Subject: A robot that disinfects rooms by itself

Hello,

We make disinfection equipment and sell it through dealers to clinics, schools and offices. They want a spray disinfection mobile robot that finds its own way after hours and leaves no wet desks. We plan on 1,000 a year.

It should carry 16 litres of hypochlorous water or dilute peroxide and give up to 3 litres an hour, adjustable, in droplets under 10 microns. The mist should leave at least 1 m above the floor, clear of desks and beds. Staff fill it with a jug or take the container to a tap. A spill or a stuck part must never put liquid on the electrics.

It drives at 0.8 m/s and works for 3 hours on a charge. It must pass a 500 mm gap, turn round on the spot in a 900 mm corridor, and climb ramps of 1 in 8 when full. Please stay under 1.4 m in height and 65 kg empty, since two people lift it into a van. People in front should see what it is doing; staff set it from behind, standing.

It needs an emergency stop. From full speed on the level it must halt within 300 mm, also when the supply fails, and staff must then be able to wheel it away.

It backs into the docks that we already sell. They press two rows of sprung pins, each 60 mm wide, at 110 and 132 mm above the floor. Our spare charger has a 5.5 x 2.5 mm plug.

The factory cost should stay below 3,500 euros. We are a sheet-metal and assembly shop. Moulds come from outside, and each must pay for itself within three years. Dealers repair with hand tools.

Regards,
Product management

## Design

## What a full tank on a ramp asks

I estimate 55.7 kg empty. With 16 kg in the tank and 1.9 kg in the misting pool, the robot weighs 73.6 kg, or 722 N. A ramp of 1 in 8 takes 722 x 0.124 = 90 N, and speeding up at 0.3 m/s² adds 22 N. On wheels of 85 mm radius that is 112 x 0.085 / 2 = 4.8 N m each. A 6.5 inch hub servo gives 8 N m rated and 15 peak, so no reducer is needed.

Mist, computers and drive take about 200 W, so three hours need 600 Wh. A 25.6 V, 25 Ah pack holds 640.

| Choice | Taken | Rejected, and why |
|---|---|---|
| Drive axle | in the middle of the base, four casters | 200 mm further back, the front corner sweeps a circle of 1,005 mm: too wide for the corridor |
| Wheel guidance | upright slide | a 100 mm arm pivoted at axle height changes the tyre's load by 45 x 85 / 100 = 38 N on the ramp |
| Mist | ultrasonic discs, 150 W | an air nozzle using 30 L/min at 3 bar needs 70 W ideally, 280 W at 25% efficiency; the charge then lasts 1.9 h |
| Battery | iron phosphate, 6.3 kg | lead at 35 Wh/kg weighs 18 kg and brings the robot to 67 kg |
| Refilling the pool | float and valve | a pump needs a driver and a sensor, which the cost aim doesn't favour |
| Base | bent sheet steel | a body mould 540 mm long must earn its cost on 3,000 robots; the maker's own shop needs none |

## Keeping two tyres on the floor

With four unsprung casters, the drive wheels must move. At the crest of the ramp they must rise 178 x 222 / 400 x 0.124 = 12.3 mm, and at its foot drop as much. They have 13.2 mm up and 19 down.

Each motor is clamped to an 8 mm steel carrier on two hardened 16 mm posts, which slide in ball bushings. A spring pushes with 1.2 N/mm x 85 mm = 102 N. With 3.7 kg of unsprung parts, each tyre bears about 140 N.

If the whole weight comes onto the bump stops, each side takes 361 N, 55 mm from its posts. That bends each post at its tapped end with 26 MPa. Two M6 screws at 5 N m squeeze the axle's flats with about 8.3 kN. Even if only half of each flat is pressed, the arm is 3.9 mm and this resists 32 N m, twice the motor's peak.

The left side is the right one turned round, so carrier, arch and guard are one piece each.

## Stopping without power

At a friction of 0.42, the tyres give 2 x 140 x 0.42 = 118 N. That slows a full robot at 1.6 m/s², and from 0.8 m/s it needs 0.20 m.

The stop button opens the drive supply. It stands on the head's top, 1,053 mm above the floor; in the rear wall, at 179 mm, a standing person would have to stoop for it. A contactor, which closes when it loses power, then shorts the motors' phases. A holding brake would also grip on a ramp, but these hub motors have none. A rotary switch on the left opens the shorts, so that a dead robot can be pushed; it also keeps the stop circuit open.

## Mist through the middle of the tank

At 1.7 MHz the capillary-wave formula gives droplets of 0.34 x (8π x 0.072 / (1,000 x (1.7 x 10⁶)²))^(1/3) = 3 microns. Six discs lie in a pool under the tank. A fan carries the mist up a dome and chimney moulded into the tank, then through a 75 mm pipe and a 45 degree elbow. The outlet's lower lip stands 1,195 mm above the floor and its top 1,252. A knob or the touch screen sets the discs' bursts.

The pool is short in the way of travel. Braking at 2 m/s² raises its edge by 2 / 9.81 x 86 = 18 mm, of 31.5 available. A sudden stop can nearly double that, so the pool needs a baffle, which isn't in the model yet.

A spring shuts the tank's valve, and a float in the pool presses it open. If it sticks, two 2.5 mm inlets limit the flow: 0.6 x 9.8 mm² x 1.9 m/s gives 0.7 L/min. A standpipe then leads the surplus through a hose and a stainless pipe to the floor. Up to 16 L could lie there for someone to slip on, so a second shut-off must be added. Under the fogger's deck, a 20 mm high rim with a foam seal surrounds the hatch to the electronics.

## Seeing, showing and docking

The lidar looks out of a slot 50 mm high, whose back leaves 270 degrees free. A depth camera and two drop sensors watch the way ahead. Two more drop sensors meet the floor 250 mm behind the rear casters; without them, nothing would show a stair's edge to the robot when it reverses, at no more than 0.1 m/s. A welded frame at the rear carries the head, with a touch screen facing back and a display facing forward. A turret on top covers the ceiling camera.

A forward push of about 722 x 256 / 1,029 = 180 N at the head's top tips even the full robot, so the frame needn't bear more. Shared by the two outer posts, it bends them with 90 x 587 / 1,954 = 27 MPa at the upper gusset screws.

Two brass strips, 82 x 11 mm, meet the dock's pins and stand 5 mm proud of the rear wall. A socket above them takes the spare charger.

## What is made, and how

| Pieces | Material | Process and what it asks |
|---|---|---|
| Chassis | S235, 5 mm | laser, drill and tap; flat, with welded caster nuts |
| Wheel carriers | S355, 8 mm | laser; the seats of posts and spring milled in one set-up |
| Shell, arches, uprights, deck, head | DC01, 1.5 and 2 mm | laser and bend; inner radius mostly equal to thickness |
| Stop cup, round the release switch | DC01, 1 mm | spinning |
| Frame | S235 tube | sawing, drilling, milling, welding |
| Basin, tank, tank cover | PP, for the disinfectant | moulding; draft, and a welded tank joint |
| Housing, shroud, lids, collar, turret, knob, contact block | ABS | moulding; slides for the front openings |
| Electronics tray; axle clamps | aluminium | laser and bend; milling |
| Float yoke and lever | stainless 316 | laser and bend |
| Windows; seals | acrylic; foam | laser; die cutting |
| Mist pipe | PVC | sawing |
| Charging strips | brass | milling, plating |
| Suspension springs | spring steel | coiling |
| Gussets; deck lugs and nut bars | S235 | laser, countersunk; laser, tapped |
| Overflow pipe | stainless 304 | sawing |
| Power and fogger boards | FR4 | etching, placing, soldering |

Motors, bushings, casters, battery, computer, sensors, displays, discs and valve are bought.

## Cables, assembly and repair

The motor leads leave the axles inward, with slack for the suspension, and rise through grommets behind the battery. The cables of the head and of its stop button run inside the middle post. One sealed plug joins the fogger to the base.

The chassis comes first, then suspension, battery, casters and the loaded electronics tray. The welded shell is lowered over them. Frame, deck, fogger and head follow.

A rear plate opens on the fuses and the battery's plug. Six side screws free the deck with the fogger, and so open the hatch. The battery needs the body lifted off, after twelve screws from below. Four more free the sensor well, above which the rear drop sensors' leads must first be unplugged from the range sensors.

## Check against the brief

| Target | Verdict |
|---|---|
| 16 L | met, with nothing to spare below the weld: 17.6 L inside, less 1.6 for dome, chimney, air cowl and wells. A soak in hypochlorous water must show whether the pool's stainless parts last; if they pit, titanium or plastic must replace them |
| 3 L/h, adjustable; under 10 microns | 3 L/h rated, 3 microns calculated; to be tested. Dry desks aren't shown: the dose for each room size must be worked out |
| Outlet above 1 m; height below 1.4 m | met: 1,195 and 1,252 mm |
| 0.8 m/s | met on the level, at 90 rpm of the wheels; held to 0.6 while misting and 0.25 on ramps, limits to which the buyer has yet to agree |
| 3 h | 640 / 200 = 3.2 h with a new battery, but 640 / 213 = 3.0 h, without reserve, once the brakes asked for below are fitted; to be tested. Ageing takes it under 3 h, so a larger pack is needed |
| 500 mm gap | met: 366 mm over the gussets, 407 with the casters swung outward; the wider base asked for below is to be tested in it |
| 900 mm corridor | met: the head's rear corners sweep 723 mm |
| 65 kg | met by estimate as drawn, 55.7 kg; brakes, larger base and larger pack must share the 9.3 kg left |
| 1 in 8, full | torque met; travel met by only 0.9 mm at the crest, which the tolerances of tyres and casters can use up, so bushings and arches must both sit higher to allow more, since the carriers meet the bushings after 15 mm; steady climbing needs a friction of 0.32, so wet floors are to be tested, and stronger springs fitted if the tyres slip |
| Halt in 300 mm | the grip allows 200; braking by shorted motors is to be tested |
| Wheeled away when dead | met, by the release switch; the brakes asked for below must be released by hand as well |
| Dock and charger | strips and socket match pins and plug; but the head overhangs the strips by 72 mm, so the dock must stay under 919 mm: its height is to be asked of the buyer |
| Liquid kept off the electrics | separate overflow path and sealed hatch; to be tested once the pool has its baffle |
| Jug or tap | met for the jug; for the tap, tank and shroud weigh about 19 kg full, heavy for one person, so it must be settled with the buyer who carries them |
| Seen from in front | met: from straight ahead, the 75 mm mist pipe hides about half the width of the front display, so this shows each sign twice, left and right of the pipe. Seen from 2 m away, (154 - 80) / 2 = 37 mm stay free on each side |
| Set from behind, standing | met: the touch screen, whose middle is 970 mm up, sets the mist rate too, since the knob is in front, 470 mm up. The computer sends the rate as pulses on the fogger's start line, and the setting changed last holds |
| 3,500 euros | not costed; sheet steel, shared sides and the float valve serve it, but a priced parts list must settle it before release |
| Moulds repaid in three years | not costed; only eleven pieces are moulded, and each mould's price must be set against its saving on 3,000 robots |
| Finds its own way | sensors fitted; to be tested |
| Repair with hand tools | met for motors, battery and boards, which are held by screws |

Besides the overflow onto the floor, two weak spots can hurt someone and must go. Without power the robot creeps on a ramp, at an estimated 0.1 m/s on 1 in 12, and so 0.1 x 12 / 8 = 0.15 on 1 in 8. The hub motors need spring-applied brakes with a hand release, of at least 1.5 x 90 x 0.085 / 2 = 5.7 N m each to allow for weight and wear, held open with no more than 640 / 3 - 200 = 13 W together; only 12 mm lie free between motor and carrier, so the wider base asked for below must make room. And a rearward push at the head's top lifts the empty robot's front casters at about (546 x 147 - 280 x 178) / 1,029 = 30 N; 546 x 147 / 1,029 = 78 N at the most tip it over. From the side, with the casters swung inward, about 546 x 122 / 1,029 = 65 N do. To withstand the usual test push of a fifth of its weight, 109 N, it must stand on a longer and wider base, which reaches at least 0.2 x 1,029 = 206 mm from the centre of gravity to the rear and to each side. Swivel casters would then swing out to 2 x (206 + 2 x 22 + 37.5) = 575 mm, so omni wheels must replace them, with 250 - 206 = 44 mm a side for half their width and the clearance in the 500 mm gap; the crest then takes more wheel travel.

The brakes, the longer and wider base, the second shut-off, the baffle, the larger pack and the higher bushings and arches aren't in the model that follows. All of them hold up its release.

design.py (build123d, millimetres) builds the pieces and their assembly, and ends with product, the parts list, where each made piece names the folder of its shop programs. Its other words: bodies: what moves as one, the first standing still; joins: how the copies of a body hold; joints: a tree, each at 0 in the pose drawn; stops: copies that meet at the end of a range; followers: pushed along until they touch; rolls: how it runs on the floor; springs: their two ends; cables: drawn only; order: each copy with the way it comes from, and how far; show: about six seconds of the product at work; along: threaded on before the wire is fixed; carries: the load of its use; yearly: how many are made in a year; spec: the ratings, loads, sizes and flows of such a product; drives: what moves each axis; tools: tool points with their payload. Part 1 of 4:

FILE: design.py
"""Spray disinfection robot: a differential base with an ultrasonic fogger, a rear frame and a two-faced head. +y is forward."""
import functools
import math

from build123d import *


ADD, CUT, KEEP = Mode.ADD, Mode.SUBTRACT, Mode.INTERSECT
SIDES = (-1, 1)
UP, DOWN, FRONT, BACK, RIGHT, LEFT = (0, 0, 1), (0, 0, -1), (0, 1, 0), (0, -1, 0), (1, 0, 0), (-1, 0, 0)
CLEAR = {3: 3.4, 4: 4.5, 5: 5.5, 6: 6.6, 8: 8.4}  # clearance holes
CLINCH = {3: (4.2, 6.3), 4: (5.4, 7.9), 5: (6.4, 8.7), 6: (8.7, 11)}  # self-clinching nuts: shank, body
STANDOFF_D, STANDOFF_L = 4.2, 10
GROMMET_HOLE = 22
EDGE = 0.5  # chamfers of machined pieces
EDGE_BREAK = 0.3  # of cut edges that a hand meets; it is made but not drawn


def mirrored(*spots):
    """The given places on the left, then on the right."""
    return [(s * p[0], *p[1:]) for s in SIDES for p in spots]


def corners(x, y, about=(0, 0)):
    return [(about[0] + s * x, about[1] + t * y) for s in SIDES for t in SIDES]


def sin(angle):
    return math.sin(math.radians(angle))


def cos(angle):
    return math.cos(math.radians(angle))


def tan(angle):
    return math.tan(math.radians(angle))


# ---- Shell
HALF_W, HALF_L = 180, 270
SKIN, PLATE = 1.5, 2  # sheet gauges; each is bent to an inner radius of its thickness
SKIRT_Z, TOP_Z = 104, 358
INNER_W, INNER_L = HALF_W - SKIN, HALF_L - SKIN
SLOT_Y, SLOT_Z0, SLOT_Z1 = 24, 207, 257
SLOT_NOSE_X, SLOT_NOSE_Y, SLOT_LAND = 43, 161, 4  # the slot's back lies on the lidar's 270 degree lines
COVER_R = 20
HEM_W, HEM_START, HEM_END = 15.5, 102, 248  # bottom flanges, which pass before and behind the wheel arches
SHELL_SCREW_X, SHELL_SCREW_Y = 171, (115, 238)
TAB_HALF, TAB_Z = 60, 65
TOP_WINDOW, TOP_WINDOW_Y, TOP_WINDOW_R = (286, 206), -38, 15  # the hatch over the boards
HATCH_SEAL_W, HATCH_SEAL_T, HATCH_SEAL_GAP = 8, 6, 4  # foam under the deck, which the hatch's coaming squeezes by a third
SERVICE, SERVICE_T, SERVICE_Z, SERVICE_SCREWS = (190, 86), SKIN, 299, corners(90, 38)
SERVICE_WINDOW, SERVICE_CHAMFER = (174, 72), 7
VENT_D, VENT_PITCH, VENT_COUNT, VENT_Y = 3, 5, (35, 5), -22.5
STOP_CUP_D, STOP_CUP_DEPTH, STOP_CUP_T, STOP_CUP_R, STOP_CUP_RIM = 57, 32, 1, 2, 72
STOP_THREAD, STOP_HOLE, STOP_STROKE = 22, 22.3, 4  # the panel hole of IEC 60947-5-1
RELEASE_AT, RELEASE_BODY, RELEASE_BUSH, RELEASE_TURN = (150, 307), (46, 46, 60), 8, 90  # the brake release, in a cup in the nose's left wall
GAUGE_AT, GAUGE, GAUGE_BODY = (0, 194), (62, 43), (58, 39)
JACK_AT, JACK_THREAD = (75, 186), 12
POWER_AT, POWER_THREAD = (109, 186), 25
SONARS, SONAR_D = mirrored((15.5, 82)), 16
STRIP_Z, STRIP_PITCH, STRIP, STRIP_T, STRIP_SCREW_X = 121, 22, (82, 11), 9, 28
BOSS, BOSS_H, POCKET_DEPTH, BLOCK, BLOCK_T, BLOCK_STUD_X = (88, 17), 2.5, 5, (112, 48), 2.5, 50
STUD_FLANGE = 5.5
TERMINAL_WINDOW, TERMINAL_REACH, TERMINAL_T, WAVE_T = (22, 10), 9, 0.8, 0.5  # the lead's lug lies on the strip's bare back
WINDOW, WINDOW_Z, WINDOW_LAP, WINDOW_T = (81, 30), 133, 5, 2
LIDAR_Y, LIDAR_Z, LIDAR_D, LIDAR_H, ROTOR_D, ROTOR_H = 210, 165, 60, 43, 44, 42

# ---- Chassis and what stands on it
CHASSIS_T, CHASSIS_INSET = 5, 3
BELLY_Z = SKIRT_Z - CHASSIS_T
NOTCH_HALF, NOTCH_Y = 58, -228
WELL_Y, WELL_SCREWS = -118, mirrored((70, -245), (70, -140))
FOOT_W = 18  # mounting flanges
BATTERY, BATTERY_Y, BATTERY_PLAY, STRAP_W = (114, 206, 156), 5, 0.5, 25  # as far forward as the uprights allow, against the weight of frame and head
PAD, PAD_R, PAD_T, PAD_GAP, PAD_Y = (STRAP_W, 50), 5, 4, 2.8, 70  # foam, squeezed by 30%
BATTERY_Z = SKIRT_Z + SKIN + PAD_GAP
STRAP_HALF = BATTERY[1] / 2 + BATTERY_PLAY
STRAP_SCREWS = [(0, BATTERY_Y + s * (STRAP_HALF + 13)) for s in SIDES]
UPRIGHT_W, UPRIGHT_LIP, UPRIGHT_FOOT, UPRIGHT_HOLE = 44, 14, 28, 17
UPRIGHT_H = TOP_Z - PLATE - SKIRT_Z
TRAY_Y0, TRAY_Y1, TRAY_Z, TRAY_HALF, TRAY_NOSE, TRAY_LIP, TRAY_SCREW_Z = -150, 112, 286, 150, 74, 24, 301
TRAY_GAP_X, TONGUE_X, TONGUE_Y = 104, (-58, 82), -232  # between the rear lips, a tongue brings fuses and battery plug to the service plate
UPRIGHTS = mirrored((126, TRAY_Y0, -1), (36, TRAY_Y1, 1))  # x, y of the web, and the way the flanges point
UPRIGHT_FEET = [(x, y + UPRIGHT_HOLE) for x, y, _ in UPRIGHTS]  # all feet point forward, so that no screw lies over a caster
UPRIGHT_TOPS = [(x, y + way * UPRIGHT_HOLE) for x, y, way in UPRIGHTS]
RISERS, TRAY_RISER = mirrored((34, -112)), (120, -122)  # the motor leads' holes in chassis and tray
COMPUTER, COMPUTER_AT, COMPUTER_HOLES = (106, 100, 40), (-80, -40), corners(59, 32)
PORT, PORT_PITCH, PORT_ROWS, PLUG_BOOT = (12, 4.5, 9), 18, (14, 26), (15, 8, 28)
# The computer's sockets: front (1) or rear (-1) face, column, row
PORTS = {"fan": (1, -2, 0), "battery": (1, -1, 0), "inertial": (1, 1, 0), "CAN": (1, 2, 0),
         "fogger": (1, -2, 1), "left drop": (1, -1, 1), "lidar": (1, 0, 1), "camera": (1, 1, 1), "right drop": (1, 2, 1),
         "left range": (-1, -1, 0), "right range": (-1, 0, 0), "gauge": (-1, 1, 0), "12 V": (-1, -2, 1), "head": (-1, -1, 1), "speaker": (-1, 0, 1), "board": (-1, 1, 1)}
DRIVER, DRIVER_AT, DRIVER_HOLES, DRIVER_STRIP = (126, 76, 32), (72, -22), corners(69, 25), (12, 6, 28)
CONTACTOR, CONTACTOR_AT, CONTACTOR_HOLES = (86, 54, 60), (40, 48), corners(49, 18)
CASE_FLANGE = (12, 2)
CASE_SCREWS = [(at[0] + x, at[1] + y) for at, spots in ((COMPUTER_AT, COMPUTER_HOLES), (DRIVER_AT, DRIVER_HOLES), (CONTACTOR_AT, CONTACTOR_HOLES)) for x, y in spots]
BOARD_T, BOARD_R, BOARD_HOLE = 1.6, 2, 3.2
POWER_BOARD, POWER_BOARD_Y, POWER_BOARD_HOLES = (130, 126), -18, [*mirrored((60, 40), (60, -76)), (20, -30)]
POWER_BOARD_SEAT = Location((12, -186, TRAY_Z - PLATE + STANDOFF_L), (0, 0, 180))
POWER_PLUGS = {"battery": (42, 30), "drives": (-42, 30), "fogger": (-42, 10), "charge": (50, 6), "strips": (50, -10), "stop": (-24, -36), "switch": (-8, -36), "12 V": (-46, -26),
               "release": (-8, -47), "computer": (24.5, -52), "enable": (44, -52), "contactor": (24.5, -70)}
FAN_W, FAN_T, FAN_BORE, FAN_HOLES = 60, 25, 57, [(-25, -25), (25, 25)]
TRAY_FAN_AT, IMU_AT, SPEAKER_X = (-92, 42), (-42, 82), 42
HAT_HALF, HAT_Y0, HAT_Y1, HAT_SCREWS = 45, 175, 243, mirrored((56, LIDAR_Y))
LIDAR_HOLES = corners(16, 16)
CAMERA, CAMERA_HOLE_X = (78, 24, 22), 22
# Two drop sensors look ahead and two back, all a little outward; they meet the floor 250 beyond the casters and 24 outside them
CLIFF_AT, CLIFF_YAW, CLIFF_LEAN, CLIFF_UP, CLIFF_BODY = (109, 208), 15, 60, 24, 22
CLIFF_W, CLIFF_FOOT, CLIFF_HOLES, CLIFF_NOTCH, CLIFF_NOTCH_AT = 30, 20, mirrored((8, -11)), (22, 52), (122, HALF_L)

# ---- Running gear
WHEEL_X, WHEEL_R, TYRE_W = 138, 85, 46
DRUM_R, AXLE_D, AXLE_FLATS = 70, 16, 14
GUARD_X, GUARD_HALF, GUARD_Z = 46, 96, 39
GUARD_TAB, GUARD_SCREWS = (110, 162), [(x, s * 107) for x in (120, 150) for s in SIDES]
CASTER_X, CASTER_Y, CASTER_R, CASTER_W, TRAIL, HOOD_D = 144, 200, 37.5, 26, 22, 66
CASTERS = corners(CASTER_X, CASTER_Y)
WELD_NUT_HOLE, WELD_NUT_COLLAR = 14.9, (14.7, 1.25)  # takes the centring collar of a DIN 929 M12 nut
# Each wheel rides on two upright posts in ball bushings
#   The computer speeds up at 0.3 m/s2, to 0.8 m/s on the level, 0.6 while misting, 0.25 on a ramp, where it doesn't mist, and 0.1 in reverse.
CARRIER_X, CARRIER_W, CARRIER_T, CARRIER_HALF, CARRIER_NECK, SEAT_DEPTH = 83, 36, 8, 57, 20, 1.5
CARRIER_Z = WHEEL_R - AXLE_FLATS / 2
GUIDE_Y, GUIDE_D, GUIDE_L, GUIDE_TAP = 75, 16, 105, 20
BUSH_D, BUSH_L, BUSH_FLANGE, BUSH_FLANGE_T, BUSH_PCD, BUSH_SINK = 28, 70, 37, 6, 38, 4.1  # the sizes of an LMK16L
CLAMP_L, CLAMP_H, CLAMP_GAP, CLAMP_SCREW_Y, CLAMP_SINK = 52, 24, 0.5, 13, 6.5  # the screws stand close to the axle, so that the carrier stays flat and its posts parallel
SPRING_Y, SPRING_D, SPRING_WIRE, SPRING_COILS, SPRING_L, SPRING_FREE = -41, 27, 2.5, 22, 120, 205
SEAT_D, GUIDE_SEAT_D, PERCH_Z = SPRING_D + 1, GUIDE_D + 0.1, CARRIER_Z - SEAT_DEPTH + SPRING_L
BUFFER_D, BUFFER_L, DROOP_HOLE, DROOP_NUT_D, NUT_M8_H = 20, 100, 10, 17.9, 6.8
DROOP, BUMP = 19, round(SPRING_L - NUT_M8_H - BUFFER_L, 1)
ARCH_X0, ARCH_X1, ARCH_HALF, ARCH_FOOT_X, ARCH_SCREWS = 63, 176, 92, 160, [(x, s * 107) for x in (76, 94) for s in SIDES]

# ---- Deck and frame
DECK_Z, DECK_Y0, DECK_Y1 = 384, -219, 165
DECK_SCREW_Y, DECK_SCREW_Z, LUG, LUG_T = -90, 365, (30, 20), 5
LUG_PLAY, LUG_LEAD, LUG_LEAD_ANGLE = 0.5, 2, 30  # room for the coat and for the scatter of bends and welds; the deck's flanges spring in by the rest
FRAME_Z, FRAME_D, FRAME_R, POST_W, MID_W, SILL_H, TUBE_T, TUBE_R = 919, 30, 25, 40, 30, 20, 1.5, 2
FRAME_Y = -HALF_L + FRAME_D / 2
RAIL_Z = FRAME_Z - POST_W
FOOT_Y, FOOT_SCREWS_X, FOOT_ACCESS = -HALF_L + FRAME_D + SILL_H / 2, (-130, -45, 45, 130), 10
SETTING_HOLE = 6.2  # for M5: frame and deck are set to the gussets before they are tightened
DUCT_D, DUCT_CLEAR, CONDUIT = 18, 24, (11, 13.2)  # the head cable passes with its M8 plug on, before the stop button's lead
RAIL_SLOT, RAIL_SLOT_DOWN, CAP_X = (26, 7), 6, 148
GUSSET, GUSSET_T, GUSSET_R = [(-268, 367), (-167, 367), (-167, 393), (-240, 456), (-268, 456)], 3, 15
GUSSET_ROW = 375
NUT_BAR = (16, 96, 4)
POST_SCREWS, DECK_SCREWS = [(FRAME_Y, 442), (FRAME_Y, GUSSET_ROW)], [(-209, GUSSET_ROW), (-174, GUSSET_ROW)]

# ---- Head, about the middle of its shelf
HEAD_Z = FRAME_Z + PLATE
HEAD_HALF, HEAD_H, HEAD_Y0, HEAD_Y1, SCREEN_LEAN, FACE_LEAN, HEAD_R = 102, 108, -92, 93, 30, 21, 2.5
CHEEK_FOOT, CHEEK_FOOT_Y, CHEEK_NOTCH, HEAD_SCREWS = 18, (-30, 66), (10, 6, 32), mirrored((91, -22), (91, 55))  # the feet leave each display screw's line free
GLASS, GLASS_T, GLASS_R, SCREEN_UP = (190, 104), 1.5, 6, 57
LCD, LCD_WINDOW, LCD_SHIFT = (165, 100), (156, 88), 4  # a 7 inch panel, whose active area of 154 x 86 lies off its middle
EAR_X = 89
SCREEN_EARS, FACE_EARS = mirrored((EAR_X, -30), (EAR_X, 30)), mirrored((EAR_X, -30), (EAR_X, 0))  # a straight driver reaches all through the head's open foot
TAIL_X, TAIL_W = LCD[0] / 2 + 4, 26  # the touch film's tail passes the panel in this notch, under the glass
TURRET_Y, TURRET_D, TURRET_H, TURRET_T, PANE_D = 12, 70, 50, 3, 66
START_AT, START_THREAD, STOP_AT = (67, TURRET_Y), 16, (-66, TURRET_Y)
EYE_HOLES, EYE_LEAD_D, ANTENNA_AT, ANTENNA_THREAD = mirrored((14, 0)), 14, (0, TURRET_Y - 26), 6

# ---- Fogger, about the middle of its seam
FOG_Y, FOG_Z = -44, 528
FOG_HALF_W, FOG_HALF_L, FOG_UP, FOG_DOWN, FOG_R, BEVEL = 180, 184, 224, 136, 34, 24
WALL, DRAFT = 3, 0.7  # the sides lean by the draft
ROOT_R, SHUT_OFF = WALL / 2, 3  # inside corners of housing and shroud; the lean of a window's edge, where the mould's halves shut on each other
SEAM_Z0, SEAM_Z1 = -1, 1.5
BASIN_T = SEAM_Z1 - SEAM_Z0
GATE_W, GATE_SINK = 10, 0.8  # the shroud is gated under its right rim; a pocket in the basin's edge takes the vestige
LID_HALF, LID_Y, LIP_Z, LID_PLAY, LID_GAP, LEDGE_W, LEDGE_Y = 131, 126, 200, 0.5, 0.4, 8, -149
SEAT_HALF, SEAT_Y, LEDGE_Z = LID_HALF + LID_PLAY, LID_Y + LID_PLAY, FOG_UP - WALL
GROOVE_PITCH, GROOVE_DEPTH, BORDER_W, BORDER_DEPTH, LID_R = 24, 0.5, 4, 0.7, 6
GRIP_Z, GRIP_Y, GRIP_R = 165, -157, 15
SIGHT, SIGHT_Z = (122, 19), 96
PANEL, PANEL_Z, PANEL_T, BEZEL_W = (130, 90), -58, 3, 6
KNOB_D, KNOB_RING_D, KNOB_H, KNOB_GAP, POT_THREAD, POT_SHAFT, POT_LUG = 46, 39, 16, 1, 7, 6, 7.8
POT_HOLE, LUG_HOLE = POT_THREAD + 0.5, 3.2
FEET, FOOT_Z, LEG_D = corners(125, 125), DECK_Z - FOG_Z, 25
LEG_WASHER, LEG_WASHER_T = (5.3, 15), 1.2  # DIN 9021 M5, which spreads its screw's load over the plastic
PADS, RUBBER_FOOT_D = mirrored(*[(146, y) for y in (-142, 0, 142)]), 16
PIPE_Y, PIPE_D, PIPE_T, PIPE_Z0, PIPE_Z1 = -6, 75, 2.3, 237, 641  # ISO 1452 pipe, PN 6
COLLAR_W, COLLAR_R, COLLAR_TOP_D, COLLAR_Z, COLLAR_BAND = 114, 35, 87, 267, 237
SOCKET_D, SOCKET_L, BEND_R, BEND_ANGLE, MOUTH_L = 80, 38, 41, 45, 32
# Tank (16 L at a depth of 196), basin, atomizer and board
TANK, TANK_Y, TANK_R, TANK_Z0, TANK_Z1, TANK_FOOT_Z = (306, 316), 5, 45, 5.5, 204, -17
TANK_EARS = corners(148, 149, (0, TANK_Y))
# Hot-plate weld: tank and cover each have a bead that loses the melt, and outside it a curtain that traps the flash and stays clear of the plate.
#   Both are drawn as moulded, bead on bead; welded, the cover lies 1.5 lower
BEAD_H, MELT, TRAP, CURTAIN_T = 4, 0.75, 3, 1.4
COVER_Z, CURTAIN_H = TANK_Z1 + 2 * BEAD_H, BEAD_H - MELT - 0.5
TANK_COVER_T, FILL_AT, FILL_D, FILL_NECK, VENT_BORE, VENT_Z = 2.5, (70, 80), 60, 10, 74.6, 230
HOLD, HOLD_X, HOLD_R, HOLD_DEPTH = (42, 100), 118, 10, 24  # wells in the cover, from which fingers hook under the shroud's ledge
TUBE_HALF, TUBE_OFF, SIGHT_TUBE_D, SIGHT_THREAD = 75, 6.5, 10, 8
SPIGOT_D, CHIMNEY_Z, SHOULDER_Z, RING_CORD, RING_GAP = 64, PIPE_Z0 - WALL, 190, 2.5, 2  # the collar's O-ring on the chimney's shoulder
CHIMNEY_D = SPIGOT_D + 2 * RING_GAP - 0.6
POOL, POOL_R, POOL_Z = (244, 172), 15, -83  # about the pipe; short in the way of travel, so that braking at 2 m/s2 takes 18 of its 32 of freeboard
DOME, DOME_R, DOME_Z = (84, 136), 20, 72  # every disc has 100 of room for its fountain
GASKET_W, GASKET_T, GASKET_OUT, GASKET_GAP = 6, 3, 7, 2  # soft foam in a channel round the pool; the tank's floor stands on the channel, and its rib squeezes the foam by a third
RISER_AT, RISER_D, RISER_TOP_D, RISER_Z, COWL_D, COWL_Z = (-84, PIPE_Y), 50, 40, 25, 60, 45  # the air rises 55 above the liquid, into a cowl of the tank
ATOMIZER, ATOMIZER_EAR_Y, ATOMIZER_Z = (70, 132, 30), 74, POOL_Z + 3
# The tank's valve shuts by its spring. While the pool is low, the weight of a float in the basin presses it open; the level stands at -30
#   The lever can rise on until it is 1.8 clear of the shut valve's stem: room for the floor's sag, creep and scatter
VALVE_AT, VALVE_THREAD, VALVE_BORE, STEM_D, STEM_Z = (82, 54), 16, 11, 3, -15.5
LEVER_T, LEVER_UP, LEVER_NOSE, LEVER_L, LEVER_DROP, LEVER_RISE, FLOAT_D, FLOAT_H = 1, 7, 10, 65, 11, 14, 44, 20
LEVER_AT, LEVER_Z = (VALVE_AT[0], VALVE_AT[1] - LEVER_NOSE), STEM_Z - LEVER_UP
VALVE_LIFT = round(LEVER_UP / cos(LEVER_DROP) + (LEVER_NOSE + STEM_D / 2) * tan(LEVER_DROP) - LEVER_UP, 2)
YOKE_HALF, YOKE_L, YOKE_H, YOKE_HOLES, TOWER_D, FLOAT_PIN_D = 10, 18, 13, [(0, -4.5), (0, 4.5)], 30, 3
LEVER_HALF, TOWER_Z = YOKE_HALF + 0.3 + LEVER_T, LEVER_Z - YOKE_H
LEVEL_AT, LEVEL_THREAD, POOL_GLAND_AT, GLAND_THREAD = (-62, 55), 10, (-80, -64), 12
OUTLET_AT, OUTLET_L, HOSE_BORE, HOSE_D, HOSE_R, HOSE_Z, COUPLING_AT, COUPLING_THREAD = (70, -68), 14, 8, 11, 22, -123, (-25, -95), 14
# Overflow: a standpipe, near the pool's middle but clear of the dome's drips, leads by a hose and a downpipe past all electrics to the floor.
#   It passes 1.8 L/min, and the strainer's two inlets let a stuck valve give only 0.7 L/min
STANDPIPE_AT, STANDPIPE_BORE, STANDPIPE_Z, STRAINER_INLET = (60, 18), 11, -10, 2.5
SPILL_AT, SPILL_BORE, SPILL_D, SPILL_R, SPILL_Z, SPILL_THREAD, SPILL_BARB = (-90, -124), 10, 14, 25, -125, 16, (11, 26)
DOWNPIPE_AT, DOWNPIPE_D, DOWNPIPE_T, DOWNPIPE_HOLE, DOWNPIPE_Z = (SPILL_AT[0], SPILL_AT[1] + FOG_Y), 20, 1, 24, (BELLY_Z - 8, DECK_Z - 4)
FOG_BOARD, FOG_BOARD_AT, FOG_BOARD_HOLES = (90, 60), (0, 124), corners(40, 25)  # away from under the pool and the riser
FLOOR_Z = WALL - FOG_DOWN
FOG_BOARD_Z = FLOOR_Z + 8
FOG_PLUGS = {"supply": (34, -8), "atomizer": (-34, 8), "fan": (-14, -24), "level": (29.5, 24), "control": (16.05, 24), "knob": (2, 24)}
LEAD_AT, LEAD_D, BULKHEAD_THREAD, DRAIN_AT, DRAIN_D = (-70, 94), 24, 16, (0, -35), 10
INLET, INLET_PITCH, INLET_COUNT = (56, 4), 8, 8


# ---- Ways of drawing
def at_x(x):
    return Plane.YZ.offset(x)


def at_y(y):
    return Plane.XZ.offset(-y)


def at_z(z):
    return Plane.XY.offset(z)


def slab(x0, x1, y0, y1, z0, z1, mode=ADD):
    """A block between limits."""
    with Locations(((x0 + x1) / 2, (y0 + y1) / 2, (z0 + z1) / 2)):
        Box(abs(x1 - x0), abs(y1 - y0), abs(z1 - z0), mode=mode)


def peg(d, z0, z1, spots=((0, 0),), draft=0, mode=ADD):
    """Upright rounds, d across at z0, that narrow toward z1 by the draft."""
    radii = [d / 2, d / 2 - abs(z1 - z0) * tan(draft)][::1 if z1 > z0 else -1]
    with Locations(*[(x, y, (z0 + z1) / 2) for x, y in spots]):
        if draft:
            Cone(*radii, abs(z1 - z0), mode=mode)
        else:
            Cylinder(d / 2, abs(z1 - z0), mode=mode)


def holes(plane, spots, d, depth=10):
    """Holes that reach so deep to both sides of a plane."""
    with Locations(*[plane.location * Pos(*p) for p in spots]):
        Hole(d / 2, depth)


def edges_at(piece, z):
    return [edge for edge in piece.edges() if all(abs((edge @ t).Z - z) < 0.01 for t in (0, 0.5, 1))]


def outline(points, plane=Plane.XY):
    """A polygon that faces the way of its plane."""
    area = sum(a[0] * b[1] - a[1] * b[0] for a, b in zip(points, [*points[1:], points[0]]))
    with BuildSketch(plane) as sketch:
        Polygon(*(points if area > 0 else points[::-1]), align=None)
    return sketch.sketch


def folded(line, t, plane, radius=None):
    """The section of a bent sheet, whose thickness lies to the left of the line."""
    radius, points = radius or t, [Vector(*p) for p in line]
    ways = [(b - a).normalized() for a, b in zip(points, points[1:])]
    lefts = [Vector(-w.Y, w.X) for w in (ways[0], *ways, ways[-1])]
    backs = [p + (a + b) * (t / (1 + a.dot(b))) for p, a, b in zip(points, lefts, lefts[1:])]
    with BuildSketch(plane) as sketch:
        Polygon(*[(p.X, p.Y) for p in points + backs[::-1]], align=None)
        for k in range(1, len(points) - 1):
            outer, inner = (points[k], backs[k])[::1 if ways[k - 1].cross(ways[k]).Z > 0 else -1]
            for corner, r in ((inner, radius), (outer, radius + t)):
                fillet(sketch.vertices().sort_by_distance(corner)[0], r)
    return sketch.sketch


def tapered(size, r, z0, z1, draft, y=0, inset=0, x=0):
    """The two sections of a rounded box that has its size, less the inset, at z0 and narrows toward z1."""
    faces = []
    for z, less in ((z0, inset), (z1, inset + abs(z1 - z0) * tan(draft))):
        with BuildSketch(Plane((x, y, z))) as sketch:
            RectangleRounded(size[0] - 2 * less, size[1] - 2 * less, r - less)
        faces.append(sketch.sketch.face())
    return faces


def turned(*profile):
    """A round piece about z from its (radius, z) corners."""
    with BuildPart() as piece:
        revolve(outline(profile, Plane.XZ), Axis.Z)
    return piece.part


def ring(bore, outside, z0, z1):
    return turned((bore / 2, z0), (outside / 2, z0), (outside / 2, z1), (bore / 2, z1))


def seat(x, y, z, way=UP):
    """The place of a piece whose +z points that way."""
    return Plane((x, y, z), x_dir=(0, 1, 0) if abs(way[0]) == 1 else (1, 0, 0), z_dir=way).location


def shifted(spots, by):
    return [(x + by[0], y + by[1]) for x, y in spots]


def placed(spots, place):
    """Where spots of a piece lie in plan, once it stands in that place."""
    return [tuple((place * Pos(*spot)).position)[:2] for spot in spots]


def window(x0, x1, y0, y1, r=4):
    """A rounded cut-out of a sketch, on the right and on the left."""
    with Locations(*mirrored(((x0 + x1) / 2, (y0 + y1) / 2))):
        RectangleRounded(x1 - x0, y1 - y0, r, mode=CUT)


# ---- Chassis
CHASSIS_TAPS = [*mirrored(*GUARD_SCREWS), *WELL_SCREWS, *HAT_SCREWS]
CLIFFS = [Location((s * CLIFF_AT[0], way * CLIFF_AT[1], SKIRT_Z), (0, 0, 90 - way * (90 + s * CLIFF_YAW))) for way in (1, -1) for s in SIDES]  # the front pair, then the rear pair
CLIFF_SCREWS = [spot for place in CLIFFS for spot in placed(CLIFF_HOLES, place)]
CLIFF_PLANE = Plane((0, CLIFF_UP * cos(CLIFF_LEAN), CLIFF_UP * sin(CLIFF_LEAN)), x_dir=RIGHT, z_dir=(0, -sin(CLIFF_LEAN), cos(CLIFF_LEAN)))
GUIDES = corners(CARRIER_X, GUIDE_Y)
BUSH_HOLES = corners(BUSH_PCD / 2 * cos(45), BUSH_PCD / 2 * sin(45))
BUSH_SCREWS = [spot for at in GUIDES for spot in shifted(BUSH_HOLES, at)]
SHELL_SCREWS = {way: mirrored(*[(SHELL_SCREW_X, way * y) for y in SHELL_SCREW_Y]) for way in SIDES}


def make_chassis():
    with BuildPart() as piece:
        with BuildSketch(at_z(BELLY_Z)) as plan:
            Rectangle(2 * (HALF_W - CHASSIS_INSET), 2 * (HALF_L - CHASSIS_INSET))
            fillet(plan.vertices().group_by(Axis.Y)[-1], COVER_R - CHASSIS_INSET)
            fillet(plan.vertices().group_by(Axis.Y)[0], CHASSIS_INSET)
            with Locations((0, -HALF_L)):  # the contacts and range sensors pass here
                RectangleRounded(2 * NOTCH_HALF, 2 * (HALF_L + NOTCH_Y), 6, mode=CUT)
            tyre = WHEEL_X - TYRE_W / 2
            window(tyre - 6, tyre + TYRE_W + 4, 1 - ARCH_HALF, ARCH_HALF - 1)
            window(ARCH_X0, tyre, -CLAMP_L / 2 - 2, CLAMP_L / 2 + 2)  # the axle's clamp rises through here
            window(ARCH_X0 - 12, CARRIER_X, -10, 10)  # and the motor's lead
            with Locations(*mirrored((CARRIER_X, 0))):  # and the spring
                SlotCenterToCenter(-2 * SPRING_Y, SPRING_D + 3, rotation=90, mode=CUT)
            with Locations(*corners(*CLIFF_NOTCH_AT)):  # the drop sensors look through here
                RectangleRounded(*CLIFF_NOTCH, 4, mode=CUT)
        extrude(amount=CHASSIS_T)
        top = at_z(SKIRT_Z)
        holes(top, CASTERS, WELD_NUT_HOLE)
        holes(top, GUIDES, BUSH_D + 0.3)
        holes(top, RISERS, GROMMET_HOLE)
        holes(top, [DOWNPIPE_AT], DOWNPIPE_HOLE)
        holes(top, UPRIGHT_FEET, CLEAR[6])
        holes(top, SHELL_SCREWS[-1] + SHELL_SCREWS[1], CLEAR[4])
        holes(top, STRAP_SCREWS, CLINCH[6][0])
        holes(top, CHASSIS_TAPS + CLIFF_SCREWS + BUSH_SCREWS, 4)
        holes(top, mirrored(*ARCH_SCREWS), 5)
    return piece.part


def make_wheel_guard():
    with BuildPart() as piece:
        wall = [(GUARD_X, -GUARD_HALF), (HALF_W, -GUARD_HALF), (HALF_W, GUARD_HALF), (GUARD_X, GUARD_HALF)]
        extrude(folded(wall, PLATE, at_z(GUARD_Z)), BELLY_Z - GUARD_Z)
        slab(GUARD_TAB[0] - PLATE, GUARD_TAB[1] + PLATE, -HALF_W, HALF_W, BELLY_Z - 2.5 * PLATE, BELLY_Z, CUT)  # bend relief
        web = GUARD_HALF - PLATE
        for s in SIDES:
            tab = [(s * web, GUARD_Z), (s * web, BELLY_Z), (s * (GUARD_HALF + FOOT_W), BELLY_Z)]
            extrude(folded(tab[::-s], PLATE, at_x(GUARD_TAB[0])), GUARD_TAB[1] - GUARD_TAB[0])
        holes(at_z(BELLY_Z), GUARD_SCREWS, CLEAR[4])
    return piece.part


def make_drop_bracket():
    reach = CLIFF_UP + CLIFF_W / 2 - 3
    with BuildPart() as piece:
        extrude(folded([(-CLIFF_FOOT, 0), (0, 0), (reach * cos(CLIFF_LEAN), reach * sin(CLIFF_LEAN))], PLATE, Plane.YZ), CLIFF_W / 2, both=True)
        holes(Plane.XY, CLIFF_HOLES, CLEAR[4], 2 * PLATE)
        holes(CLIFF_PLANE, [(0, 0)], CLEAR[8], 2 * PLATE)
    return piece.part


def make_sensor_well():
    with BuildPart() as piece:
        web = TAB_HALF
        hat = [(-web - FOOT_W, BELLY_Z - PLATE), (-web, BELLY_Z - PLATE), (-web, TAB_Z), (web, TAB_Z), (web, BELLY_Z - PLATE), (web + FOOT_W, BELLY_Z - PLATE)]
        extrude(folded(hat, PLATE, at_y(WELL_Y)), WELL_Y + INNER_L - 0.5)
        holes(at_z(BELLY_Z), WELL_SCREWS, CLEAR[4])
    return piece.part


def make_battery_tray():
    half, side = BATTERY[0] / 2 + SKIN + BATTERY_PLAY, 20
    with BuildPart() as piece:
        extrude(folded([(-half, side), (-half, 0), (half, 0), (half, side)], SKIN, Plane.XZ), STRAP_HALF, both=True)
        with BuildSketch():
            RectangleRounded(STRAP_W, 2 * (STRAP_HALF + 21), 3)
        extrude(amount=SKIN)
        holes(Plane.XY, shifted(STRAP_SCREWS, (0, -BATTERY_Y)), CLEAR[6])
    return piece.part


def make_battery_strap():
    high, toe = BATTERY[2] + 2 * PAD_GAP, STRAP_HALF + 21
    with BuildPart() as piece:
        hat = [(-toe, 0), (-STRAP_HALF, 0), (-STRAP_HALF, high), (STRAP_HALF, high), (STRAP_HALF, 0), (toe, 0)]
        extrude(folded(hat, SKIN, Plane.YZ), STRAP_W / 2, both=True)
        holes(Plane.XY, shifted(STRAP_SCREWS, (0, -BATTERY_Y)), CLEAR[6])
    return piece.part


def make_battery_pad():
    with BuildPart() as piece:
        with BuildSketch():
            RectangleRounded(*PAD, PAD_R)
        extrude(amount=PAD_T)
    return piece.part


def upright(way):
    """Its lips and its top flange point to +y, its foot that way."""
    half, setback, sole = UPRIGHT_W / 2, 3 * PLATE, PLATE * (way < 0)
    with BuildPart() as piece:
        extrude(folded([(UPRIGHT_FOOT, UPRIGHT_H), (0, UPRIGHT_H), (0, sole), (way * UPRIGHT_FOOT, sole)], PLATE, Plane.YZ), half - setback, both=True)
        lips = [(-half, UPRIGHT_LIP), (-half, 0), (half, 0), (half, UPRIGHT_LIP)]
        extrude(folded(lips, PLATE, at_z(setback)), UPRIGHT_H - 2 * setback)
        holes(Plane.XY, [(0, way * UPRIGHT_HOLE)], CLINCH[6][0])
        holes(at_z(UPRIGHT_H), [(0, UPRIGHT_HOLE)], CLINCH[6][0])
        holes(Plane.XZ, [(0, TRAY_SCREW_Z - SKIRT_Z)], CLEAR[4])
    return piece.part


def make_upright():
    return upright(1)


def make_rear_upright():
    return upright(-1)


def make_electronics_tray():
    low, high, bend = TRAY_Z - PLATE, TRAY_Z + TRAY_LIP, 3 * PLATE
    with BuildPart() as piece:
        shoulder = TRAY_Y1 - bend - (TRAY_HALF - TRAY_NOSE)
        right = [(TRAY_HALF, TRAY_Y0 + bend), (TRAY_HALF, shoulder), (TRAY_NOSE, TRAY_Y1 - bend)]
        extrude(outline(right + [(-x, y) for x, y in right[::-1]], at_z(low)), PLATE)
        slab(*TONGUE_X, TONGUE_Y, TRAY_Y0 + bend, low, TRAY_Z)
        fillet(piece.edges().filter_by(Axis.Z).group_by(Axis.Y)[0], 5)
        for s in SIDES:
            extrude(folded([(TRAY_Y0, high), (TRAY_Y0, low), (TRAY_Y0 + bend, low)], PLATE, at_x(s * TRAY_GAP_X)), s * (TRAY_HALF - TRAY_GAP_X))
        extrude(folded([(TRAY_Y1 - bend, low), (TRAY_Y1, low), (TRAY_Y1, high)], PLATE, Plane.YZ), TRAY_NOSE, both=True)
        for x, y, _ in UPRIGHTS:
            holes(at_y(y), [(x, TRAY_SCREW_Z)], CLINCH[4][0])
        top = at_z(TRAY_Z)
        holes(top, CASE_SCREWS, CLINCH[4][0])
        holes(top, placed(POWER_BOARD_HOLES, POWER_BOARD_SEAT), STANDOFF_D)
        holes(top, shifted(FAN_HOLES, TRAY_FAN_AT), CLINCH[4][0])
        holes(top, [TRAY_FAN_AT], FAN_BORE - 3)
        holes(top, [TRAY_RISER], GROMMET_HOLE)
    return piece.part


def make_lidar_bracket():
    under, web = LIDAR_Z - PLATE, HAT_HALF - PLATE
    with BuildPart() as piece:
        hat = [(-HAT_HALF - FOOT_W, SKIRT_Z), (-web, SKIRT_Z), (-web, under), (web, under), (web, SKIRT_Z), (HAT_HALF + FOOT_W, SKIRT_Z)]
        end = HAT_Y1 - 3 * PLATE
        extrude(folded(hat, PLATE, at_y(end)), end - HAT_Y0)
        extrude(folded([(HAT_Y1, WINDOW_Z - 12), (HAT_Y1, LIDAR_Z), (end, LIDAR_Z)], PLATE, Plane.YZ), web - 2 * PLATE, both=True)
        holes(at_z(SKIRT_Z), HAT_SCREWS, CLEAR[4])
        holes(at_z(LIDAR_Z), shifted(LIDAR_HOLES, (0, LIDAR_Y)), CLEAR[3])
        holes(at_y(HAT_Y1), mirrored((CAMERA_HOLE_X, WINDOW_Z)), CLEAR[3])
    return piece.part


def bare_board(size, spots, y=0):
    with BuildPart() as piece:
        with BuildSketch(), Locations((0, y)):
            RectangleRounded(*size, BOARD_R)
        extrude(amount=BOARD_T)
        holes(Plane.XY, spots, BOARD_HOLE)
    return piece.part


def make_power_board():
    return bare_board(POWER_BOARD, POWER_BOARD_HOLES, POWER_BOARD_Y)


def make_fogger_board():
    return bare_board(FOG_BOARD, FOG_BOARD_HOLES)


# ---- Suspension; the left side is the right one turned round
TURNS = [Rot(0, 0, 180), Rot(0, 0, 0)]
CARRIERS = [turn * Pos(CARRIER_X, 0, CARRIER_Z) for turn in TURNS]
GUIDE_SEATS = [(0, s * GUIDE_Y) for s in SIDES]


def make_wheel_carrier():
    """Its ends are narrow, so that the bushings' screws can be tightened once the posts have lined them up."""
    with BuildPart() as piece:
        with BuildSketch():
            RectangleRounded(CARRIER_W, 2 * CARRIER_HALF, 3)
            SlotCenterToCenter(2 * GUIDE_Y, CARRIER_NECK, rotation=90)
        extrude(amount=-CARRIER_T)
        holes(Plane.XY, [(0, s * CLAMP_SCREW_Y) for s in SIDES], 6)
        holes(Plane.XY, GUIDE_SEATS, CLEAR[8])
        holes(Plane.XY, GUIDE_SEATS, GUIDE_SEAT_D, SEAT_DEPTH)
        holes(Plane.XY, [(0, SPRING_Y)], DROOP_HOLE)
        holes(Plane.XY, [(0, SPRING_Y)], SEAT_D, SEAT_DEPTH)
    return piece.part


def make_guide_post():
    with BuildPart() as piece:
        peg(GUIDE_D, 0, GUIDE_L)
        chamfer(piece.edges().filter_by(GeomType.CIRCLE), EDGE)
        peg(8, 0, GUIDE_TAP, mode=CUT)
    return piece.part


def make_guide_bushing():  # its balls and seals are left out
    with BuildPart() as piece:
        add(case((BUSH_FLANGE, BUSH_FLANGE, BUSH_FLANGE_T)))
        peg(BUSH_D, 0, BUSH_L)
        chamfer(piece.edges().group_by(Axis.Z)[-1], EDGE)
        Hole(GUIDE_D / 2 + 0.02)
        with Locations(*[seat(x, y, 0, DOWN) for x, y in BUSH_HOLES]):
            CounterBoreHole(CLEAR[4] / 2, 3.75, BUSH_SINK)
    return piece.part


def make_wheel_arch():
    """Keeps what the tyre throws out of the electronics' bay; its roof bears the spring."""
    half, toe, bend = ARCH_HALF, ARCH_HALF + PLATE + FOOT_W, 3 * PLATE
    with BuildPart() as piece:
        hat = [(-toe, SKIRT_Z), (-half, SKIRT_Z), (-half, PERCH_Z), (half, PERCH_Z), (half, SKIRT_Z), (toe, SKIRT_Z)]
        extrude(folded(hat, PLATE, at_x(ARCH_X0 + PLATE)), ARCH_X1 - ARCH_X0 - PLATE)
        slab(ARCH_FOOT_X, ARCH_X1, -HALF_L, HALF_L, SKIRT_Z, SKIRT_Z + 2.5 * PLATE, CUT)
        for s in SIDES:  # the end walls close up to the inner wall, and down to the chassis
            slab(ARCH_X0 + 0.5, ARCH_X0 + PLATE, s * half, s * (half + PLATE), SKIRT_Z + bend, PERCH_Z - bend)
            slab(ARCH_FOOT_X + PLATE, ARCH_X1, s * half, s * (half + PLATE), SKIRT_Z, SKIRT_Z + bend)
        extrude(folded([(ARCH_X0, PERCH_Z - 2 * bend), (ARCH_X0, PERCH_Z), (ARCH_X0 + bend, PERCH_Z)], PLATE, Plane.XZ), half - bend, both=True)
        slab(ARCH_X0 - PLATE, ARCH_X0, -half, half, SKIRT_Z, PERCH_Z - bend)
        holes(at_z(PERCH_Z), [(CARRIER_X, SPRING_Y)], CLEAR[8])
        holes(at_z(SKIRT_Z), ARCH_SCREWS + GUARD_SCREWS, CLEAR[5])
    return piece.part


CLAMP_SLOT, CLAMP_BORE = AXLE_D + 0.2, 11


def make_axle_clamp():
    """Stands just off the carrier, so that its screws squeeze the axle's flats."""
    with BuildPart() as piece:
        slab(-CARRIER_W / 2, CARRIER_W / 2, -CLAMP_L / 2, CLAMP_L / 2, 0, CLAMP_H)
        slab(-CARRIER_W, CARRIER_W, -CLAMP_SLOT / 2, CLAMP_SLOT / 2, 0, AXLE_FLATS - CLAMP_GAP, CUT)
        chamfer([e for e in piece.edges().filter_by(Axis.X).group_by(Axis.Z)[0] if abs(e.center().Y) < CLAMP_SLOT], EDGE)
        with Locations(*[(0, s * CLAMP_SCREW_Y, CLAMP_H) for s in SIDES]):
            CounterBoreHole(CLEAR[6] / 2, CLAMP_BORE / 2, CLAMP_SINK)
    return piece.part


def make_spring():  # the room that the coil takes
    return ring(SPRING_D - 2 * SPRING_WIRE, SPRING_D, 0, SPRING_L)


# ---- Hub motor, about its axle with +z outward
BEARING_Z, AXLE_END, AXLE_SHOULDER = (-19, 9), CARRIER_X - CARRIER_W / 2 - WHEEL_X, CARRIER_X + CARRIER_W / 2 - WHEEL_X


def make_motor_axle():
    with BuildPart() as piece:
        peg(AXLE_D, AXLE_END, AXLE_SHOULDER)
        for s in SIDES:
            slab(-AXLE_D, AXLE_D, s * AXLE_FLATS / 2, s * AXLE_D, AXLE_END, AXLE_SHOULDER, CUT)
        peg(17, AXLE_SHOULDER, 18.5)
        peg(21, -9, 9)
        peg(8, AXLE_END, -4, mode=CUT)  # the cable's way
    return piece.part


def make_motor_stator():
    with BuildPart() as piece:
        with BuildSketch():
            Circle(54.6)
            with PolarLocations(54, 27):
                Rectangle(8, 2.5, mode=CUT)
        extrude(amount=9, both=True)
        add(ring(72, 98, -14, 14))  # end windings
        for s in SIDES:
            add(ring(30, 64, s * 2, s * 9), mode=CUT)
        Hole(10.5)
    return piece.part


def make_motor_drum():
    with BuildPart() as piece:
        half = TYRE_W / 2
        section = [(0, half), (46, half), (48, half - 1.5), (58, half - 1.5), (60, half), (DRUM_R, half), (DRUM_R, -20), (62, -20), (62, 18), (22, 18), (22, 9), (17.5, 9), (17.5, 19), (14, 19), (14, 20), (0, 20)]
        revolve(outline(section, Plane.XZ), Axis.Z)
    return piece.part


def make_motor_cover():
    with BuildPart() as piece:
        section = [(13, -25), (24, -25), (26, -23), (DRUM_R, -23), (DRUM_R, -20), (62, -20), (62, -17), (58, -17), (58, -19), (22, -19), (22, -9), (17.5, -9), (17.5, -19), (13, -19)]
        revolve(outline(section, Plane.XZ), Axis.Z)
        with PolarLocations(65, 6):
            peg(7, -25, -23)  # its screws
    return piece.part


def make_tyre():
    with BuildPart() as piece:
        Cylinder(WHEEL_R, TYRE_W)
        fillet(piece.edges().filter_by(GeomType.CIRCLE), 9)
        Hole(DRUM_R)
    return piece.part


def make_encoder_head():
    with BuildPart() as piece:
        slab(24, 33, -9, 9, -15, -9)
        slab(26, 30, -9, 9, -9, -2)
    return piece.part


# ---- Caster, about its swivel on the floor; the wheel trails to +y
HOOD_TOP = BELLY_Z - 5


def make_caster_stem():
    with BuildPart() as piece:
        add(turned((0, HOOD_TOP - 9), (9, HOOD_TOP - 9), (9, HOOD_TOP + 0.1), (22, HOOD_TOP + 0.1), (22, BELLY_Z), (6, BELLY_Z), (6, BELLY_Z + 18), (0, BELLY_Z + 18)))
        for s in SIDES:  # flats for a thin 36 spanner
            slab(-HOOD_D, HOOD_D, s * 18, s * HOOD_D, HOOD_TOP, BELLY_Z, CUT)
    return piece.part

def make_caster_hood():
    r, low = HOOD_D / 2, CASTER_R - 11
    with BuildPart() as piece:
        peg(HOOD_D, low, HOOD_TOP)
        slab(-23, 23, 0, 40, low, HOOD_TOP - 4)
        peg(HOOD_D - 7, low, HOOD_TOP - 12, mode=CUT)
        slab(-16, 16, 0, HOOD_D, low, HOOD_TOP - 12, CUT)
        extrude(outline([(-r - 1, low - 1), (TRAIL - 8, low - 1), (-r - 1, HOOD_TOP - 14)], Plane.YZ), r + 1, both=True, mode=CUT)
        peg(18.1, HOOD_TOP - 9.1, HOOD_TOP, mode=CUT)
        for d, half in ((8, 30), (13, 29)):  # the axle bolt and its spacers
            for s in SIDES:
                with BuildSketch(at_x(s * (CASTER_W / 2 + 0.1) * (d > 8))):
                    with Locations((TRAIL, CASTER_R)):
                        Circle(d / 2)
                extrude(amount=s * (half - (CASTER_W / 2 + 0.1) * (d > 8)))
    return piece.part


def make_caster_wheel():
    with BuildPart() as piece:
        Cylinder(CASTER_R, CASTER_W)
        fillet(piece.edges().filter_by(GeomType.CIRCLE), 11)
        Hole(4.03)
    return piece.part


# ---- Shell
def hems(y0, y1):
    """Bottom flanges from y0 to y1, with a relief at each end."""
    slab(-HALF_W, HALF_W, y0 - math.copysign(SKIN, y1), y1 + math.copysign(SKIN, y1), SKIRT_Z, SKIRT_Z + 2.5 * SKIN, CUT)
    for s in SIDES:
        hem = [(s * (HALF_W - HEM_W), SKIRT_Z), (s * HALF_W, SKIRT_Z), (s * HALF_W, SKIRT_Z + HEM_W)]
        extrude(folded(hem[::s], SKIN, at_y(y0)), y0 - y1)
    holes(at_z(SKIRT_Z), SHELL_SCREWS[1 if y1 > 0 else -1], CLINCH[4][0])


def make_shell_wall():
    rear = at_y(-HALF_L)
    with BuildPart() as piece:
        plan = [(-HALF_W, SLOT_Y), (-HALF_W, -HALF_L), (HALF_W, -HALF_L), (HALF_W, SLOT_Y)]
        extrude(folded(plan, SKIN, at_z(SKIRT_Z)), TOP_Z - SKIRT_Z)
        hems(-HEM_START, -HEM_END)
        slab(-TAB_HALF, TAB_HALF, -HALF_L, -INNER_L, TAB_Z, SKIRT_Z)
        with BuildSketch(rear) as windows:
            with Locations((0, SERVICE_Z)):
                Rectangle(*SERVICE_WINDOW)
            chamfer(windows.vertices(), SERVICE_CHAMFER)
            with Locations(GAUGE_AT):
                Rectangle(GAUGE_BODY[0] + 0.4, GAUGE_BODY[1] + 0.4)
            with Locations(*[(0, STRIP_Z + s * STRIP_PITCH / 2) for s in SIDES]):
                SlotOverall(BOSS[0] + 0.6, BOSS[1] + 0.6)
        extrude(amount=-SKIN, mode=CUT)
        holes(rear, shifted(SERVICE_SCREWS, (0, SERVICE_Z)), CLINCH[3][0])
        holes(rear, [JACK_AT], JACK_THREAD + 0.3)
        holes(rear, [POWER_AT], POWER_THREAD + 0.3)
        holes(rear, SONARS, SONAR_D + 0.2)
    return piece.part


FRONT_PLAN = [(HALF_W, SLOT_Y), (HALF_W, HALF_L), (-HALF_W, HALF_L), (-HALF_W, SLOT_Y)]


def make_nose():
    with BuildPart() as piece:
        extrude(folded(FRONT_PLAN, SKIN, at_z(SLOT_Z1)), TOP_Z - SLOT_Z1)
        holes(at_x(-HALF_W), [RELEASE_AT], STOP_CUP_D)
    return piece.part


def make_front_cover():
    with BuildPart() as piece:
        extrude(folded(FRONT_PLAN, SKIN, at_z(SKIRT_Z), COVER_R - SKIN), SLOT_Z0 - SKIRT_Z)
        hems(HEM_START, HEM_END)
        slab(-WINDOW[0] / 2, WINDOW[0] / 2, INNER_L, HALF_L, WINDOW_Z - WINDOW[1] / 2, WINDOW_Z + WINDOW[1] / 2, CUT)
    return piece.part


def slot_plan(z, radius):
    right = [(SLOT_NOSE_X, SLOT_NOSE_Y - SLOT_LAND), (HALF_W - SLOT_LAND, SLOT_Y), (INNER_W, SLOT_Y), (INNER_W, INNER_L)]
    with BuildSketch(at_z(z)) as plan:
        Polygon(*right, *[(-x, y) for x, y in right[::-1]], align=None)
        fillet(plan.vertices().group_by(Axis.Y)[-1], radius)
    return plan.sketch


def make_slot_floor():
    with BuildPart() as piece:
        extrude(slot_plan(SLOT_Z0 - SKIN, COVER_R - SKIN), SKIN)
        holes(at_z(SLOT_Z0), [(0, LIDAR_Y)], LIDAR_D + 2)
    return piece.part


def make_slot_ceiling():
    with BuildPart() as piece:
        extrude(slot_plan(SLOT_Z1, SKIN), SKIN)
    return piece.part


def make_slot_back():
    x, y = HALF_W - 0.8, SLOT_Y + 0.8
    with BuildPart() as piece:
        extrude(folded([(x, y), (SLOT_NOSE_X, SLOT_NOSE_Y), (-SLOT_NOSE_X, SLOT_NOSE_Y), (-x, y)], SKIN, at_z(SLOT_Z0)), SLOT_Z1 - SLOT_Z0)
    return piece.part


def make_top_plate():
    with BuildPart() as piece:
        with BuildSketch(at_z(TOP_Z)):
            RectangleRounded(2 * INNER_W, 2 * INNER_L, SKIN)
            with Locations((0, TOP_WINDOW_Y)):
                RectangleRounded(*TOP_WINDOW, TOP_WINDOW_R, mode=CUT)
        extrude(amount=-PLATE)
        holes(at_z(TOP_Z), UPRIGHT_TOPS, CLEAR[6])
        holes(at_z(TOP_Z), [DOWNPIPE_AT], DOWNPIPE_D + 0.2)
        holes(at_z(TOP_Z), [(x, FOOT_Y) for x in FOOT_SCREWS_X], CLINCH[5][0])
        holes(at_z(TOP_Z), [(0, FRAME_Y)], DUCT_D)
    return piece.part


def make_downpipe():  # seal welded in the top plate; it ends under the chassis
    return ring(DOWNPIPE_D - 2 * DOWNPIPE_T, DOWNPIPE_D, 0, DOWNPIPE_Z[1] - DOWNPIPE_Z[0])


COAMING_H = DECK_Z - TOP_Z - HATCH_SEAL_GAP
HATCH_SEAL, HATCH_SEAL_WINDOW = [([v + 2 * grow for v in TOP_WINDOW], TOP_WINDOW_R + grow) for grow in ((HATCH_SEAL_W - SKIN) / 2, -(HATCH_SEAL_W + SKIN) / 2)]


def make_hatch_coaming():  # two halves, seam welded in the hatch, so that nothing runs in from the top plate
    x, y = (v / 2 for v in TOP_WINDOW)
    with BuildPart() as piece:
        extrude(folded([(0, -y), (x, -y), (x, y), (0, y)], SKIN, Plane.XY, TOP_WINDOW_R - SKIN), COAMING_H)
    return piece.part


def foam_ring(outside, inside, t):
    with BuildPart() as piece:
        with BuildSketch():
            RectangleRounded(*outside[0], outside[1])
            RectangleRounded(*inside[0], inside[1], mode=CUT)
        extrude(amount=t)
    return piece.part


def make_hatch_gasket():
    return foam_ring(HATCH_SEAL, HATCH_SEAL_WINDOW, HATCH_SEAL_T)


def make_deck_lug(bevelled=True):
    with BuildPart() as piece:
        slab(-LUG[0] / 2, LUG[0] / 2, 0, LUG[1], 0, LUG_T)
        fillet(piece.edges().filter_by(Axis.Z).group_by(Axis.Y)[-1], 4)
        if bevelled:
            extrude(outline([(LUG[1], 0), (LUG[1], LUG_LEAD), (LUG[1] - LUG_LEAD / tan(LUG_LEAD_ANGLE), 0)], Plane.YZ), LUG[0], both=True, mode=CUT)  # lead-in for the deck
        holes(Plane.XY, [(0, DECK_SCREW_Z - TOP_Z)], 5)
    return piece.part


def make_stop_cup():
    r = STOP_CUP_D / 2
    with BuildPart() as piece:
        section = [(STOP_CUP_RIM / 2, 0), (r, 0), (r, STOP_CUP_DEPTH), (STOP_HOLE / 2, STOP_CUP_DEPTH)]
        revolve(folded(section[::-1], STOP_CUP_T, Plane.XZ, STOP_CUP_R), Axis.Z)
    return piece.part


def make_service_plate():
    with BuildPart() as piece:
        with BuildSketch():
            RectangleRounded(*SERVICE, 2)
            with Locations((0, VENT_Y)), GridLocations(VENT_PITCH, VENT_PITCH, *VENT_COUNT):
                Circle(VENT_D / 2, mode=CUT)
        extrude(amount=SERVICE_T)
        holes(Plane.XY, SERVICE_SCREWS, CLEAR[3])
    return piece.part


STRIP_ROWS = [(0, s * STRIP_PITCH / 2) for s in SIDES]
STRIP_SCREWS = corners(STRIP_SCREW_X, STRIP_PITCH / 2)
POCKET_Z = BOSS_H - POCKET_DEPTH
STRIP_R, STRIP_TAP, STRIP_DRILL, TERMINAL_TAP, TERMINAL_DRILL = 3, 4.5, 6.5, 5.8, 7.2


def make_contact_block():
    """Lies behind the wall; its two rims pass through and insulate the strips."""
    with BuildPart() as piece:
        loft(tapered(BLOCK, 4, 0, -BLOCK_T, 1), ruled=True)
        for z, high in ((0, BOSS_H), (-BLOCK_T, POCKET_Z)):
            with BuildSketch(at_z(z)), Locations(*STRIP_ROWS):
                SlotOverall(*BOSS)
            extrude(amount=high, taper=1)
        with BuildSketch(at_z(POCKET_Z)), Locations(*STRIP_ROWS):
            SlotOverall(STRIP[0] + 0.3, STRIP[1] + 0.3)
        extrude(amount=POCKET_DEPTH, taper=-1, mode=CUT)
        with BuildSketch(at_z(POCKET_Z)), Locations(*shifted(STRIP_ROWS, (TERMINAL_REACH / 3, 0))):
            SlotOverall(*TERMINAL_WINDOW)
        extrude(amount=-BLOCK_T, mode=CUT)
        holes(Plane.XY, STRIP_SCREWS, CLEAR[3])
        holes(Plane.XY, mirrored((BLOCK_STUD_X, 0)), 5)
        holes(Plane.XY, mirrored((BLOCK_STUD_X, 0)), STUD_FLANGE + 1.2, 1)
    return piece.part


def make_charging_strip():
    with BuildPart() as piece:
        with BuildSketch():
            SlotOverall(*STRIP)
        extrude(amount=STRIP_T)
        fillet(piece.edges().group_by(Axis.Z)[-1], STRIP_R)
        peg(3, 0, STRIP_TAP, mirrored((STRIP_SCREW_X, 0)), mode=CUT)
        peg(2.5, 0, STRIP_DRILL, mirrored((STRIP_SCREW_X, 0)), mode=CUT)
        peg(4, 0, TERMINAL_TAP, mode=CUT)
        peg(3.3, 0, TERMINAL_DRILL, mode=CUT)
    return piece.part


def make_front_window():
    with BuildPart() as piece:
        with BuildSketch():
            RectangleRounded(WINDOW[0] + 2 * WINDOW_LAP, WINDOW[1] + 2 * WINDOW_LAP, 2)
        extrude(amount=WINDOW_T)
    return piece.part


# ---- Deck and frame
def make_deck():
    bend, gap = 2 * PLATE + 1, 0.5
    with BuildPart() as piece:
        across = [(HALF_W, TOP_Z), (HALF_W, DECK_Z), (-HALF_W, DECK_Z), (-HALF_W, TOP_Z)]
        extrude(folded(across, PLATE, at_y(DECK_Y1 - bend)), DECK_Y1 - DECK_Y0 - 2 * bend)
        along = [(DECK_Y1, TOP_Z), (DECK_Y1, DECK_Z), (DECK_Y0, DECK_Z), (DECK_Y0, TOP_Z)]
        extrude(folded(along, PLATE, Plane.YZ), HALF_W - bend, both=True)
        for s in SIDES:  # the flanges close the corners
            slab(s * HALF_W, s * (HALF_W - PLATE), DECK_Y0, DECK_Y1, TOP_Z, DECK_Z - bend)
            holes(at_x(s * HALF_W), [(DECK_SCREW_Y, DECK_SCREW_Z)], SETTING_HOLE, PLATE)
            holes(at_x(s * HALF_W), DECK_SCREWS, CLINCH[4][0], PLATE)
        for y0, y1 in ((DECK_Y0, DECK_Y0 + PLATE), (DECK_Y1 - PLATE, DECK_Y1)):
            slab(PLATE + gap - HALF_W, HALF_W - PLATE - gap, y0, y1, TOP_Z, DECK_Z - bend)
        holes(at_z(DECK_Z), shifted(FEET, (0, FOG_Y)), CLINCH[5][0])
        holes(at_z(DECK_Z), shifted([LEAD_AT], (0, FOG_Y)), BULKHEAD_THREAD + 0.3)
        holes(at_z(DECK_Z), [DOWNPIPE_AT], DOWNPIPE_HOLE)
    return piece.part


def tube(wide, high, plane, length):
    with BuildSketch(plane) as section:
        RectangleRounded(wide, high, TUBE_R)
        RectangleRounded(wide - 2 * TUBE_T, high - 2 * TUBE_T, TUBE_R - TUBE_T, mode=CUT)
    extrude(section.sketch, length)


POST_L, MID_L = RAIL_Z - TOP_Z, RAIL_Z - TOP_Z - SILL_H
SILL_HALF, RAIL_HALF = HALF_W - POST_W, HALF_W - SKIN


def make_side_post():
    with BuildPart() as piece:
        tube(POST_W, FRAME_D, Plane.XY, POST_L)
        holes(at_x(POST_W / 2), shifted(POST_SCREWS, (-FRAME_Y, -TOP_Z)), CLEAR[4], 2 * TUBE_T)
    return piece.part


def make_nut_bar():  # welded inside the post's foot
    with BuildPart() as piece:
        with BuildSketch(), Locations((0, NUT_BAR[1] / 2 + 1)):
            RectangleRounded(*NUT_BAR[:2], 2)
        extrude(amount=NUT_BAR[2])
        holes(Plane.XY, shifted(POST_SCREWS, (-FRAME_Y, -TOP_Z)), 4)
    return piece.part


def make_middle_post():
    with BuildPart() as piece:
        tube(MID_W, FRAME_D, Plane.XY, MID_L)
    return piece.part
